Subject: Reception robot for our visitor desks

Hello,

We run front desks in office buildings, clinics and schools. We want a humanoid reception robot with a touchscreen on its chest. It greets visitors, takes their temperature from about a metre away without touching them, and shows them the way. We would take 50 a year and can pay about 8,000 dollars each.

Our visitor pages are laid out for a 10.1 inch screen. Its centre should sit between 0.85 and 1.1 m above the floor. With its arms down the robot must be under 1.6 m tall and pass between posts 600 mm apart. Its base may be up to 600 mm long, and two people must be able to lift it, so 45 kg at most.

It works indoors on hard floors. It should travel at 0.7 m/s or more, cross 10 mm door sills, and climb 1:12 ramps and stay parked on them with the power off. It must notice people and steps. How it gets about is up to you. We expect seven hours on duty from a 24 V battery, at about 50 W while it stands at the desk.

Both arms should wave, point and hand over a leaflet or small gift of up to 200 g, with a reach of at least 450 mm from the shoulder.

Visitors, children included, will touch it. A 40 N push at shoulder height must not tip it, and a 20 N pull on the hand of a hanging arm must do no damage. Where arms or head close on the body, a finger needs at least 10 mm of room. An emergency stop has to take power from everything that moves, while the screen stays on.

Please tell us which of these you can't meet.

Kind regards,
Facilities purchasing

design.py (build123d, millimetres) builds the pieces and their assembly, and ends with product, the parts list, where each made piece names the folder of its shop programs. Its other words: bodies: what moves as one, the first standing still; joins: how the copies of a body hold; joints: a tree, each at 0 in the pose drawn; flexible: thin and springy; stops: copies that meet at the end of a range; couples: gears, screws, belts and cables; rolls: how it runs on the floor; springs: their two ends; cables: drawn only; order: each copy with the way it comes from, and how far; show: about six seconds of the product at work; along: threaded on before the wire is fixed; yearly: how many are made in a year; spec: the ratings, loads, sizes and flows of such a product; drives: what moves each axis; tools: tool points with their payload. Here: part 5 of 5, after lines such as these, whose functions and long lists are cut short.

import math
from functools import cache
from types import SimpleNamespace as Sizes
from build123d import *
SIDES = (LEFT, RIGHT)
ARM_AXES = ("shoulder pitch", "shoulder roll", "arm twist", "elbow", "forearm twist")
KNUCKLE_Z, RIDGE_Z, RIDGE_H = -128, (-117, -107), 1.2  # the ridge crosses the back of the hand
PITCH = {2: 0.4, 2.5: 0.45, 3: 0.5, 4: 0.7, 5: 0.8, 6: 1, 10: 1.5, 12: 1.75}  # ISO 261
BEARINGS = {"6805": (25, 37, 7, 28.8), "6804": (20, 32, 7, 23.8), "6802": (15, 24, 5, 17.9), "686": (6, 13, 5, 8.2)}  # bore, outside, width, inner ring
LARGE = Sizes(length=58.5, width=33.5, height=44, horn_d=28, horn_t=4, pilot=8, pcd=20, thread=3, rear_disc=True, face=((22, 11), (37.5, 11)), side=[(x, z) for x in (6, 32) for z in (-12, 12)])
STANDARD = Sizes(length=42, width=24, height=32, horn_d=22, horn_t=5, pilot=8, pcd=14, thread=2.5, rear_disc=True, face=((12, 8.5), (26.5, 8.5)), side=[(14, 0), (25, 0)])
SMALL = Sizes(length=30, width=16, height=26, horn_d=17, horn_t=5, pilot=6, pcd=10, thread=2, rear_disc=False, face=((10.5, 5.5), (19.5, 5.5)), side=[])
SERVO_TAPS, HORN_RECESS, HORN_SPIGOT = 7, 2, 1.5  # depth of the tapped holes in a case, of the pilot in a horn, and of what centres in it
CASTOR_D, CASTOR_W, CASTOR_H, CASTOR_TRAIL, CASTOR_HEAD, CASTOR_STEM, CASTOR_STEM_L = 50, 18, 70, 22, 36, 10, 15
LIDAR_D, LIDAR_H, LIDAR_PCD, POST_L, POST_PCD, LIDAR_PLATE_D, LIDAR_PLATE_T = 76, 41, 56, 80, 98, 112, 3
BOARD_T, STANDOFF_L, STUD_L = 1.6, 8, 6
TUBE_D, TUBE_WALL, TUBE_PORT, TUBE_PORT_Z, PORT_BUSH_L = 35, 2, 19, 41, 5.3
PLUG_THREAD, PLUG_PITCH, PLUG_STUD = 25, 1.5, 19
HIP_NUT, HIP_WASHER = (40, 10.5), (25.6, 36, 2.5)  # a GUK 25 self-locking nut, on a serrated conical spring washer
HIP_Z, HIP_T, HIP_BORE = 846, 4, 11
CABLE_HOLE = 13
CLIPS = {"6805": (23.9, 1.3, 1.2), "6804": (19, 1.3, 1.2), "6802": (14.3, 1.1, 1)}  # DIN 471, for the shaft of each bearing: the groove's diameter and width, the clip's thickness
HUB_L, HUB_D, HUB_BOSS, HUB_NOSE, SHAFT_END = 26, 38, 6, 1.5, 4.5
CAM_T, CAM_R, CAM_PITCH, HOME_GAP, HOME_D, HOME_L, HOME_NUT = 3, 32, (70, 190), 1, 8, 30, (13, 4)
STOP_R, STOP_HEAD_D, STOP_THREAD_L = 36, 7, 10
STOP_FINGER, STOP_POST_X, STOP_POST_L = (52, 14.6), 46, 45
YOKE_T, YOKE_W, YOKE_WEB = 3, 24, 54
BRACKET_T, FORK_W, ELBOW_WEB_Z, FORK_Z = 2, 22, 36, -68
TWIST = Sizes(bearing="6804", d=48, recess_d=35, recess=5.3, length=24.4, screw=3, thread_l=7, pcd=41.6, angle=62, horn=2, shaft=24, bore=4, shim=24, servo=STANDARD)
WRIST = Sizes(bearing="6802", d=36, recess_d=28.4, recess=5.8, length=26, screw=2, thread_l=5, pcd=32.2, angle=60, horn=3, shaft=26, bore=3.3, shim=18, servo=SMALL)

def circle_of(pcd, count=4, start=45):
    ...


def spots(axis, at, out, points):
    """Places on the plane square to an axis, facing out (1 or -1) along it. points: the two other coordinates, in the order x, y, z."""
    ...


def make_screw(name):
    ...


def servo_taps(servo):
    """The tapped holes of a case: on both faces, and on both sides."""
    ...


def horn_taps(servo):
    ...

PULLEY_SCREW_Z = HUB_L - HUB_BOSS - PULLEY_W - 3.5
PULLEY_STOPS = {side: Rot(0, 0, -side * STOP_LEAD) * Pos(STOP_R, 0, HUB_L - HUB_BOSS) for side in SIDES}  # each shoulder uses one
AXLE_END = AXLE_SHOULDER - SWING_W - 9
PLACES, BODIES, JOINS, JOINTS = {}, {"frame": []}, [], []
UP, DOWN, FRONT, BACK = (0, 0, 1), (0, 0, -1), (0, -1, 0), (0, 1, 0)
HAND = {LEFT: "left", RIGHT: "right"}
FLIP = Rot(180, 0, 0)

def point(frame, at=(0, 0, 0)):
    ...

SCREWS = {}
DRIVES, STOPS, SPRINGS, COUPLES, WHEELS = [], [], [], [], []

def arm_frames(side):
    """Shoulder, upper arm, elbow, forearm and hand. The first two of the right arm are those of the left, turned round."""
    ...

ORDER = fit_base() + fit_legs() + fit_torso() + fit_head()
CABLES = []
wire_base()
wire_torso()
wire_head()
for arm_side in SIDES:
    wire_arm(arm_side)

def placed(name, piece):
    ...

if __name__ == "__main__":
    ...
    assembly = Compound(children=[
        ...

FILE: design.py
        *placed("Button screw M3x6", make_screw("ISO7380 M3x6")),  # Button screw M3x6
        *placed("Button screw M3x8", make_screw("ISO7380 M3x8")),  # Button screw M3x8
        *placed("Button screw M4x10", make_screw("ISO7380 M4x10")),  # Button screw M4x10
        *placed("Button screw M4x12", make_screw("ISO7380 M4x12")),  # Button screw M4x12
        *placed("Button screw M4x6", make_screw("ISO7380 M4x6")),  # Button screw M4x6
        *placed("Button screw M4x8", make_screw("ISO7380 M4x8")),  # Button screw M4x8
        *placed("Skirt screw", make_screw("ISO7380 M4x8")),  # Skirt screw
        *placed("Button screw M5x8", make_screw("ISO7380 M5x8")),  # Button screw M5x8
        *placed("Tapping screw 2.9x13", make_screw("TAPPING 2.9x13")),  # Tapping screw 2.9x13
        *placed("Tapping screw 2.9x9.5", make_screw("TAPPING 2.9x9.5")),  # Tapping screw 2.9x9.5
        *placed("Tapping screw 3.9x13", make_screw("TAPPING 3.9x13")),  # Tapping screw 3.9x13
        *placed("Tapping screw 3.9x16", make_screw("TAPPING 3.9x16")),  # Tapping screw 3.9x16
    ])

STEEL, S355, C45, BRASS, ALU, SHEET = "mild steel S235", "structural steel S355", "steel C45", "brass C360", "aluminium 6061-T6", "aluminium 5052-H32"
STAINLESS = "stainless steel 304"
WHITE, RED = "white paint", "#c4161c paint"


def made(folder, material, finish):
    return {"folder": folder, "material": material, "finish": finish}


def bought(name, finish, material, grams, threads=()):
    return {"bought": name, "finish": finish, "material": material, "grams": grams, **({"threads": list(threads)} if threads else {})}


def threads(places, d, depth, male=False, pitch=None):
    return [{"male": male, "d": d, "pitch": pitch or PITCH[d], "from": point(place), "to": point(place, (0, 0, -depth))} for place in places]


def servo_pieces(size, servo, name, grams):
    return {f"{size} servo case": bought(name, "black plastic", "aluminium", grams * 0.9, threads(servo_taps(servo), servo.thread, SERVO_TAPS)),
            f"{size} servo output": bought(name, "aluminium", "aluminium", grams * 0.1, threads(horn_taps(servo), servo.thread, servo.horn_t - 0.3))}


def standoff(d, length, grams):
    return bought(f"male-female hexagon standoff M{d} x {length} + {STUD_L}", "brass", "brass", grams, threads([Pos()], d, STUD_L, True) + threads([Pos(0, 0, length)], d, d + 3))


def shoulder_screw(length, grams):
    return bought(f"shoulder screw 8 x {length}, M6, 12.9", "blackened steel", "steel", grams, threads([Pos(0, 0, -length)], 6, 11, True))


HUB_MOTOR = "brushless hub motor 5.5 inch with tyre, encoder and spring-applied brake 2 N m, 24 V 100 W"
CASTOR = "swivel castor, stem or bolt hole 50 x 18, M10 x 15, 40 kg"

product = {
    "name": "Humanoid reception robot with chest screen",
    "yearly": 50,
    "pieces": {
        "Base cover": made("base_cover", "ABS", WHITE),
        "Nose panel left": made("nose_panel_left", "resin", "black paint"),
        "Nose panel right": made("nose_panel_right", "resin", "black paint"),
        "Lidar dome": made("lidar_dome", "PA12", WHITE),
        "Chassis": made("chassis", STEEL, "black paint"),
        "Pivot bracket": made("pivot_bracket", STEEL, "black paint"),
        "Socket bracket": made("socket_bracket", STEEL, "zinc steel"),
        "Swing arm": made("swing_arm", ALU, "aluminium"),
        "Outrigger": made("outrigger", ALU, "aluminium"),
        "Wheel spring": made("wheel_spring", "spring steel", "steel"),
        "Battery strap": made("battery_strap", "steel DC01", "zinc steel"),
        "Lidar plate": made("lidar_plate", SHEET, "aluminium"),
        "Power board": made("power_board", "FR4", "green plastic"),
        "Leg foot": made("leg_foot", STEEL, "black paint"),
        "Leg tube": made("leg_tube", STEEL, "black paint"),
        "Leg plug": made("leg_plug", STEEL, "black paint"),
        "Hip plate": made("hip_plate", STEEL, "zinc steel"),
        "Shin left": made("shin_left", "PA12", WHITE),
        "Shin right": made("shin_right", "PA12", WHITE),
        "Calf left": made("calf_left", "PA12", WHITE),
        "Calf right": made("calf_right", "PA12", WHITE),
        "Thigh left": made("thigh_left", "PA12", WHITE),
        "Thigh right": made("thigh_right", "PA12", WHITE),
        "Pelvis": made("pelvis", "PA12", WHITE),
        "Pelvis hatch": made("pelvis_hatch", "PA12", WHITE),
        "Torso frame": made("torso_frame", S355, "zinc steel"),
        "Hub board": made("hub_board", "FR4", "green plastic"),
        "Bearing housing": made("bearing_housing", ALU, "aluminium"),
        "Bearing spacer": made("bearing_spacer", ALU, "aluminium"),
        "Hollow shaft": made("hollow_shaft", ALU, "aluminium"),
        "Home cam": made("home_cam", STEEL, "zinc steel"),
        "Stop finger": made("stop_finger", STEEL, "zinc steel"),
        "Pulley pin": made("pulley_pin", C45, "blackened steel"),
        "Turn bracket": made("turn_bracket", S355, "zinc steel"),
        "Neck gear": made("neck_gear", BRASS, "brass"),
        "Neck pinion": made("neck_pinion", C45, "blackened steel"),
        "Chest": made("chest", "PA12", WHITE),
        "Back": made("back", "PA12", WHITE),
        "Screen clamp": made("screen_clamp", SHEET, "aluminium"),
        "Shoulder ring": made("shoulder_ring", "PA12", RED),
        "Collar": made("collar", "PA12", RED),
        "Neck sleeve": made("neck_sleeve", "PA12", WHITE),
        "Neck bracket": made("neck_bracket", SHEET, "aluminium"),
        "Head fork": made("head_fork", S355, "zinc steel"),
        "Face": made("face", "PA12", WHITE),
        "Rear head": made("rear_head", "PA12", WHITE),
        "Crown": made("crown", "PA12", RED),
        "Ear left": made("ear_left", "PA12", WHITE),
        "Ear right": made("ear_right", "PA12", WHITE),
        "Eye ring left": made("eye_ring_left", "resin", RED),
        "Eye ring right": made("eye_ring_right", "resin", RED),
        "Eye diffuser": made("eye_diffuser", "resin", "#c5d2ee plastic"),
        "Mouth diffuser": made("mouth_diffuser", "resin", "#f2b6ee plastic"),
        "Window": made("window", "acrylic", "black plastic"),
        "Light board": made("light_board", "FR4", "green plastic"),
        "Shoulder yoke": made("shoulder_yoke", S355, "zinc steel"),
        "Shoulder drum": made("shoulder_drum", "PA12", WHITE),
        "Shoulder cap": made("shoulder_cap", "PA12", RED),
        "Shoulder guard": made("shoulder_guard", "PA12", WHITE),
        "Arm link": made("arm_link", S355, "zinc steel"),
        "Twist housing": made("twist_housing", ALU, "aluminium"),
        "Twist shaft": made("twist_shaft", ALU, "aluminium"),
        "Twist spacer": made("twist_spacer", ALU, "aluminium"),
        "Wrist housing": made("wrist_housing", ALU, "aluminium"),
        "Wrist shaft": made("wrist_shaft", ALU, "aluminium"),
        "Wrist spacer": made("wrist_spacer", ALU, "aluminium"),
        "Elbow bracket": made("elbow_bracket", SHEET, "aluminium"),
        "Forearm fork": made("forearm_fork", SHEET, "aluminium"),
        "Large shim": made("large_shim", STAINLESS, "stainless steel"),
        "Standard shim": made("standard_shim", STAINLESS, "stainless steel"),
        "Upper arm rear left": made("upper_arm_rear_left", "PA12", WHITE),
        "Upper arm front left": made("upper_arm_front_left", "PA12", WHITE),
        "Upper arm rear right": made("upper_arm_rear_right", "PA12", WHITE),
        "Upper arm front right": made("upper_arm_front_right", "PA12", WHITE),
        "Elbow band": made("elbow_band", "PA12", WHITE),
        "Elbow cover": made("elbow_cover", "PA12", RED),
        "Forearm": made("forearm", "PA12", WHITE),
        "Cuff left": made("cuff_left", "PA12", WHITE),
        "Cuff right": made("cuff_right", "PA12", WHITE),
        "Palm left": made("palm_left", "PA12", WHITE),
        "Palm right": made("palm_right", "PA12", WHITE),
        "Fingers left": made("fingers_left", "PA12", WHITE),
        "Fingers right": made("fingers_right", "PA12", WHITE),
        "Hub motor axle": bought(HUB_MOTOR, "steel", "steel", 1000, threads([Pos(0, 0, AXLE_END + 10)], 12, 10, True)),
        "Hub motor brake": bought(HUB_MOTOR, "blackened steel", "steel", 250),
        "Hub motor rotor": bought(HUB_MOTOR, "chrome", "steel", 900),
        "Hub motor cap": bought(HUB_MOTOR, "black paint", "aluminium", 70),
        "Tyre": bought(HUB_MOTOR, "black rubber", "rubber", 230),
        "Castor head": bought(CASTOR, "zinc steel", "steel", 37, threads([Pos(0, 0, CASTOR_STEM_L)], CASTOR_STEM, CASTOR_STEM_L, True)),
        "Castor fork": bought(CASTOR, "zinc steel", "steel", 57),
        "Castor wheel": bought(CASTOR, "black rubber", "rubber", 32),
        **servo_pieces("Large", LARGE, "serial bus servo with encoder, 58.5 x 33.5 x 44, 272:1, 30 rpm, 12 V 4.4 A, 10.6 N m", 165),
        **servo_pieces("Standard", STANDARD, "serial bus servo with encoder, 42 x 24 x 32, 12 V 2.7 A, 4.4 N m", 72),
        **servo_pieces("Small", SMALL, "serial bus servo with encoder, 30 x 16 x 26, 12 V 0.9 A, 1.2 N m", 28),
        # Both pulleys are stock blanks that their supplier bores, keys and drills to order
        "Shoulder pulley": bought("timing pulley HTD 3M, 90 teeth, 9 mm belt, bore 25 with keyway", "aluminium", "aluminium", 150, threads(spots("x", HUB_D / 2, 1, [(0, PULLEY_SCREW_Z)]), 4, 4.2)
                                  + threads(PULLEY_STOPS.values(), 4, STOP_THREAD_L)),
        "Servo pulley": bought("timing pulley HTD 3M, 30 teeth, 9 mm belt, hub mount", "aluminium", "aluminium", 22),
        "Belt": bought("timing belt HTD 3M, 9 wide, endless, 360 long, 120 teeth", "black rubber", "rubber", 8),
        **{f"Bearing {size} {ring} ring": {"bought": f"BEARING {size}"} for size in BEARINGS for ring in ("inner", "outer")},
        "Pivot bush": bought("flanged sintered bush 8 x 12 x 14, flange 16 x 2", "bronze", "sintered bronze", 7),  # r6 in a reamed H7 bore; drawn without its oversize
        "Pivot screw": shoulder_screw(40, 23),
        "Bump stop": bought("self-adhesive rubber pad 20 x 16 x 5, NBR, 70 Shore A", "black rubber", "rubber", 2),
        "Lock nut M6": {"bought": "ISO7040 M6"},
        "Clinch nut M3": {"bought": "CLINCH M3"},
        "Axle nut M12": {"bought": "ISO4035 M12"},
        "Hip nut": bought("self-locking slotted nut GUK 25, M25 x 1.5, with nylon ring, 40 x 10.5", "zinc steel", "steel", 45, threads([FLIP], PLUG_THREAD, HIP_NUT[1], False, PLUG_PITCH)),
        "Hip washer": bought("serrated conical safety washer VS 24, 25.6 x 36 x 2.5", "blackened steel", "spring steel", 10),
        "Key": bought("square-ended parallel key DIN6885 B 5 x 5 x 25, steel C45", "steel", "steel", 5),
        "Shim ring": bought("shim ring 25 x 35 x 0.5, steel, DIN 988", "steel", "steel", 1.8),
        "Large washer M4": bought("heavy washer DIN 7349 M4, 4.3 x 12 x 1.6", "zinc steel", "steel", 1.2),
        "Twist shim ring": bought("precision shim ring 20 x 24 x 0.5, steel", "steel", "steel", 0.5),
        "Wrist shim ring": bought("precision shim ring 15 x 18 x 0.5, steel", "steel", "steel", 0.3),
        **{piece: bought(f"shaft circlip DIN 471 {BEARINGS[size][0]} x {t}, groove {groove} x {wide}", "blackened spring steel", "spring steel", grams)
           for piece, size, grams in (("Circlip", "6805", 1.8), ("Twist circlip", TWIST.bearing, 1.3), ("Wrist circlip", WRIST.bearing, 0.7)) for groove, wide, t in [CLIPS[size]]},
        **{f"{place} cable bush": {**bought(f"split nylon cable bush, snap-in grommet for a {hole} mm hole, grip {t} mm", "black plastic", "PA6", 0.15), "flexible": True}
           for place, hole, t in (("Leg", TUBE_PORT, PORT_BUSH_L), ("Hip", HIP_BORE, HIP_T), ("Shoulder", CABLE_HOLE, YOKE_T), ("Neck", CABLE_HOLE, BRACKET_T))},
        "Edge trim": {**bought("nylon edge protection strip, snap-on, for 3 mm sheet, 160 long", "black plastic", "PA6", 0.7), "flexible": True},
        "Standoff M3": standoff(3, STANDOFF_L, 2),
        "Lidar post": standoff(4, POST_L, 19),
        "Stop post": standoff(4, STOP_POST_L, 14),
        "Battery": bought("lithium battery pack 24 V 20 Ah, 28 cells 21700, with protection board and thermistor, 40 A", "blue plastic", "plastic", 2800),
        "Battery pad": bought("self-adhesive EPDM foam pad 180 x 50 x 3", "black rubber", "foam", 4),
        "Wheel driver": bought("two-channel brushless motor driver, 24 V, 2 x 15 A, CAN", "black paint", "aluminium", 350),
        "Motion computer": bought("navigation computer with inertial sensor, 12 V 8 W", "aluminium", "aluminium", 180),
        "Converter": bought("DC-DC converter, 24 V to 12 V 30 A, current-limited", "aluminium", "aluminium", 260),
        "Logic converter": bought("DC-DC converter, 24 V to 12 V 5 A, current-limited, shuts off on a short circuit", "aluminium", "aluminium", 110),
        "Main computer": bought("Android computer with audio amplifier, 12 V 12 W", "black paint", "aluminium", 160),
        "Lidar": bought("360 degree lidar 76 x 41, 5 V 2.5 W", "black plastic", "plastic", 190, threads(spots("z", 0, -1, circle_of(LIDAR_PCD)), 3, 7)),
        "Floor sensor": bought("time-of-flight range sensor, 8 x 8 zones, 45 degree field, 5 V", "black plastic", "plastic", 6),
        "Home switch": bought("inductive proximity switch M8 x 30, 2 mm range, NPN, 12 V", "nickel", "brass", 9, threads([Pos(0, 0, HOME_L)], HOME_D, HOME_L, True, 1)),
        "Main switch": bought("latching power switch 22 mm, 24 V 30 A", "stainless steel", "stainless steel", 35, threads([Pos()], 22, 28, True, 1)),
        "Charging socket": bought("GX16 panel socket, 3 pins, 7 A", "nickel", "zinc", 12, threads([Pos(0, 0, 11.5)], 16, 11.5, True, 1)),
        "Wake button": bought("piezo key, 12 mm stainless barrel, normally open, 24 V 0.2 A", "stainless steel", "stainless steel", 7, threads([Pos()], 12, 18, True, 0.75)),
        "Stop button": bought("short-body emergency stop switch, 22 mm barrel, latching mushroom, 2 NC, 24 V 3 A", "red plastic", "plastic", 45, threads([Pos()], 22, 36, True, 1)),
        **{f"Panel nut M{d}": bought(f"panel nut M{d} x {pitch}", "nickel", "brass", grams, threads([FLIP], d, high, False, pitch)) for d, pitch, high, grams in ((22, 1, 3, 5), (16, 1, 2, 1.4), (12, 0.75, 2, 1), (8, 1, 4, 3))},
        "Touchscreen": bought("10.1 inch touchscreen with controller, 12 V 6 W", "#8497d4 plastic", "glass", 520),
        "Ultrasonic pair": bought("ultrasonic range module, two 16 mm transducers, 5 V", "dark grey paint", "aluminium", 9),
        "Presence sensor": bought("passive infrared presence sensor, 18 mm lens, 5 V", "light grey plastic", "plastic", 5),
        "Speaker": bought("oval loudspeaker 58 x 36 x 14, 4 ohm, 3 W", "black plastic", "steel", 28),
        "Camera": bought("USB camera module, 2 MP, M12 lens, 5 V", "grey plastic", "plastic", 9),
        "Thermometer": bought("infrared thermometer module, TO-39, 5 V", "dark grey paint", "steel", 3),
        "Iris display": bought("round LCD module 1.28 inch, 5 V", "#2b2d3c plastic", "glass", 9),
        "Microphone array": bought("USB microphone array, 6 elements, 5 V", "green plastic", "FR4", 16),
        "Skirt screw": {"bought": "ISO7380 M4x8", "finish": "stainless steel"},
        **{name: {"bought": size} for name, size in SCREWS.items()},
    },
    "bodies": BODIES,
    "joins": JOINS,  # shells are bonded with epoxy; sensors, speakers and displays sit in hot-melt, and can be warmed out
    "joints": JOINTS,
    "stops": STOPS,
    "couples": COUPLES,
    "springs": SPRINGS,
    # A servo's rated torque is a third of its stall torque. The belts rate the shoulder pitch; current limits set its peak (2 A), the roll's (3.5 A), the elbow's (1.8 A: it gives way to a pull) and the nod's (0.9 A: 27 N at the chin).
    # Below 30 degrees the roll pulls inward with 1.5 N m at most, since the arm's weight lowers it.
    # The wheels start at 0.5 m/s2 and brake at 1.5 m/s2. The controller keeps the hands off thigh, chest and face.
    # Without power, spring brakes of 2 N m hold the wheels on a 1:12 ramp, and the arms sink through their servos' gears.
    "drives": DRIVES,
    "rolls": {"along": FRONT, "wheels": WHEELS},
    "tools": [{"on": f"Palm {HAND[side]}-1", "at": point(arm_frames(side)[-1], (0, 0, KNUCKLE_Z)), "payload_kg": 0.2} for side in SIDES],
    # Rails. 24 V: battery (40 A), fuse F1 30 A and main switch on the power board, on 4 mm2 wires; the charging socket feeds the battery through F3 5 A and a diode.
    #   24 V drives: behind relays K1 and K2 in series (40 A). F5 15 A feeds the wheel driver (9 A) and F6 20 A the left converter (16 A), each on 2.5 mm2.
    #   24 V stop loop: F4 2 A and the stop button's two contacts (yellow lead, left leg), one for each relay's coil; the first also lifts the wheels' spring brakes (0.25 A each).
    #     A stop, a plugged charger or a silent motion computer drops relays and brakes. They stay so until enabled on the touchscreen. A diode keeps the precharge from feeding the loop.
    #   12 V 30 A servos: left converter, 4 mm2 up the left leg, hub board, and there a fuse for each branch.
    #   12 V 5 A logic (3.3 A drawn), always on: F2 5 A, logic converter, whose limit guards its two leads of 0.75 mm2; one runs to the motion computer, one up the right leg to the hub board.
    #     There a 4 A fuse feeds the main computer, and a 1 A fuse the hub's controller, the body's sensors, the wake button and the head. 5 V 1 A: regulators on the hub board and on the light board.
    # Hub motors and their encoders: one lead each from the axle to the wheel driver, which the motion computer commands by CAN; a yellow lead from the power board to each brake.
    # Motion computer: USB to the lidar, a serial lead to the power board, and 5 V and I2C to each of three floor sensors, which see steps down and what lies under the lidar's plane.
    # Servos have driver and encoder built in. Ten leads bring them 12 V and RS-485 from the hub board: one to each lift servo (2 A, fuse 3 A); three through each hollow shoulder,
    #   to roll (3.5 A), twist (2.7 A), and elbow with forearm servo (2.7 A); one each to turn (2.7 A) and nod servo (0.9 A). These eight have fuses of 4 A.
    # Three ultrasonic pairs, presence sensor, wake button and two home switches: inputs of the hub board, which has a serial lead to the main computer.
    # Light board: 12 V and I2C from the hub board through the neck; it feeds both iris displays and the three thermometers, each at an address of its own.
    # Main computer: Ethernet to the motion computer (blue, right leg), touchscreen, two speakers, and USB through the neck to camera and microphones.
    "cables": CABLES,
    "order": ORDER,
    "show": [
        {"move": {"roll": 300, "neck turn": -35, "right shoulder roll": 20, "right elbow": -15}, "seconds": 1.5},
        {"move": {"right arm twist": -50, "right elbow": 20, "right forearm twist": 50, "neck nod": 14, "left elbow": 30}, "seconds": 1},
        {"move": {"right arm twist": 20, "right elbow": -15, "right forearm twist": -10, "neck nod": 0}, "seconds": 1, "light": True},
        {"move": {"right shoulder pitch": -120, "right shoulder roll": 8, "left shoulder pitch": -25, "left shoulder roll": 48, "left arm twist": 100, "left elbow": 10,
                  "left forearm twist": 80, "neck turn": 25}, "seconds": 2},
        {"move": {"roll": 0, "neck turn": 0, **{f"{HAND[side]} {axis}": 0 for side in SIDES for axis in ARM_AXES}}, "seconds": 2},
    ],
    "spec": {"grams": 38000, "volts": 24, "watts": 50, "run_hours": 7},
}
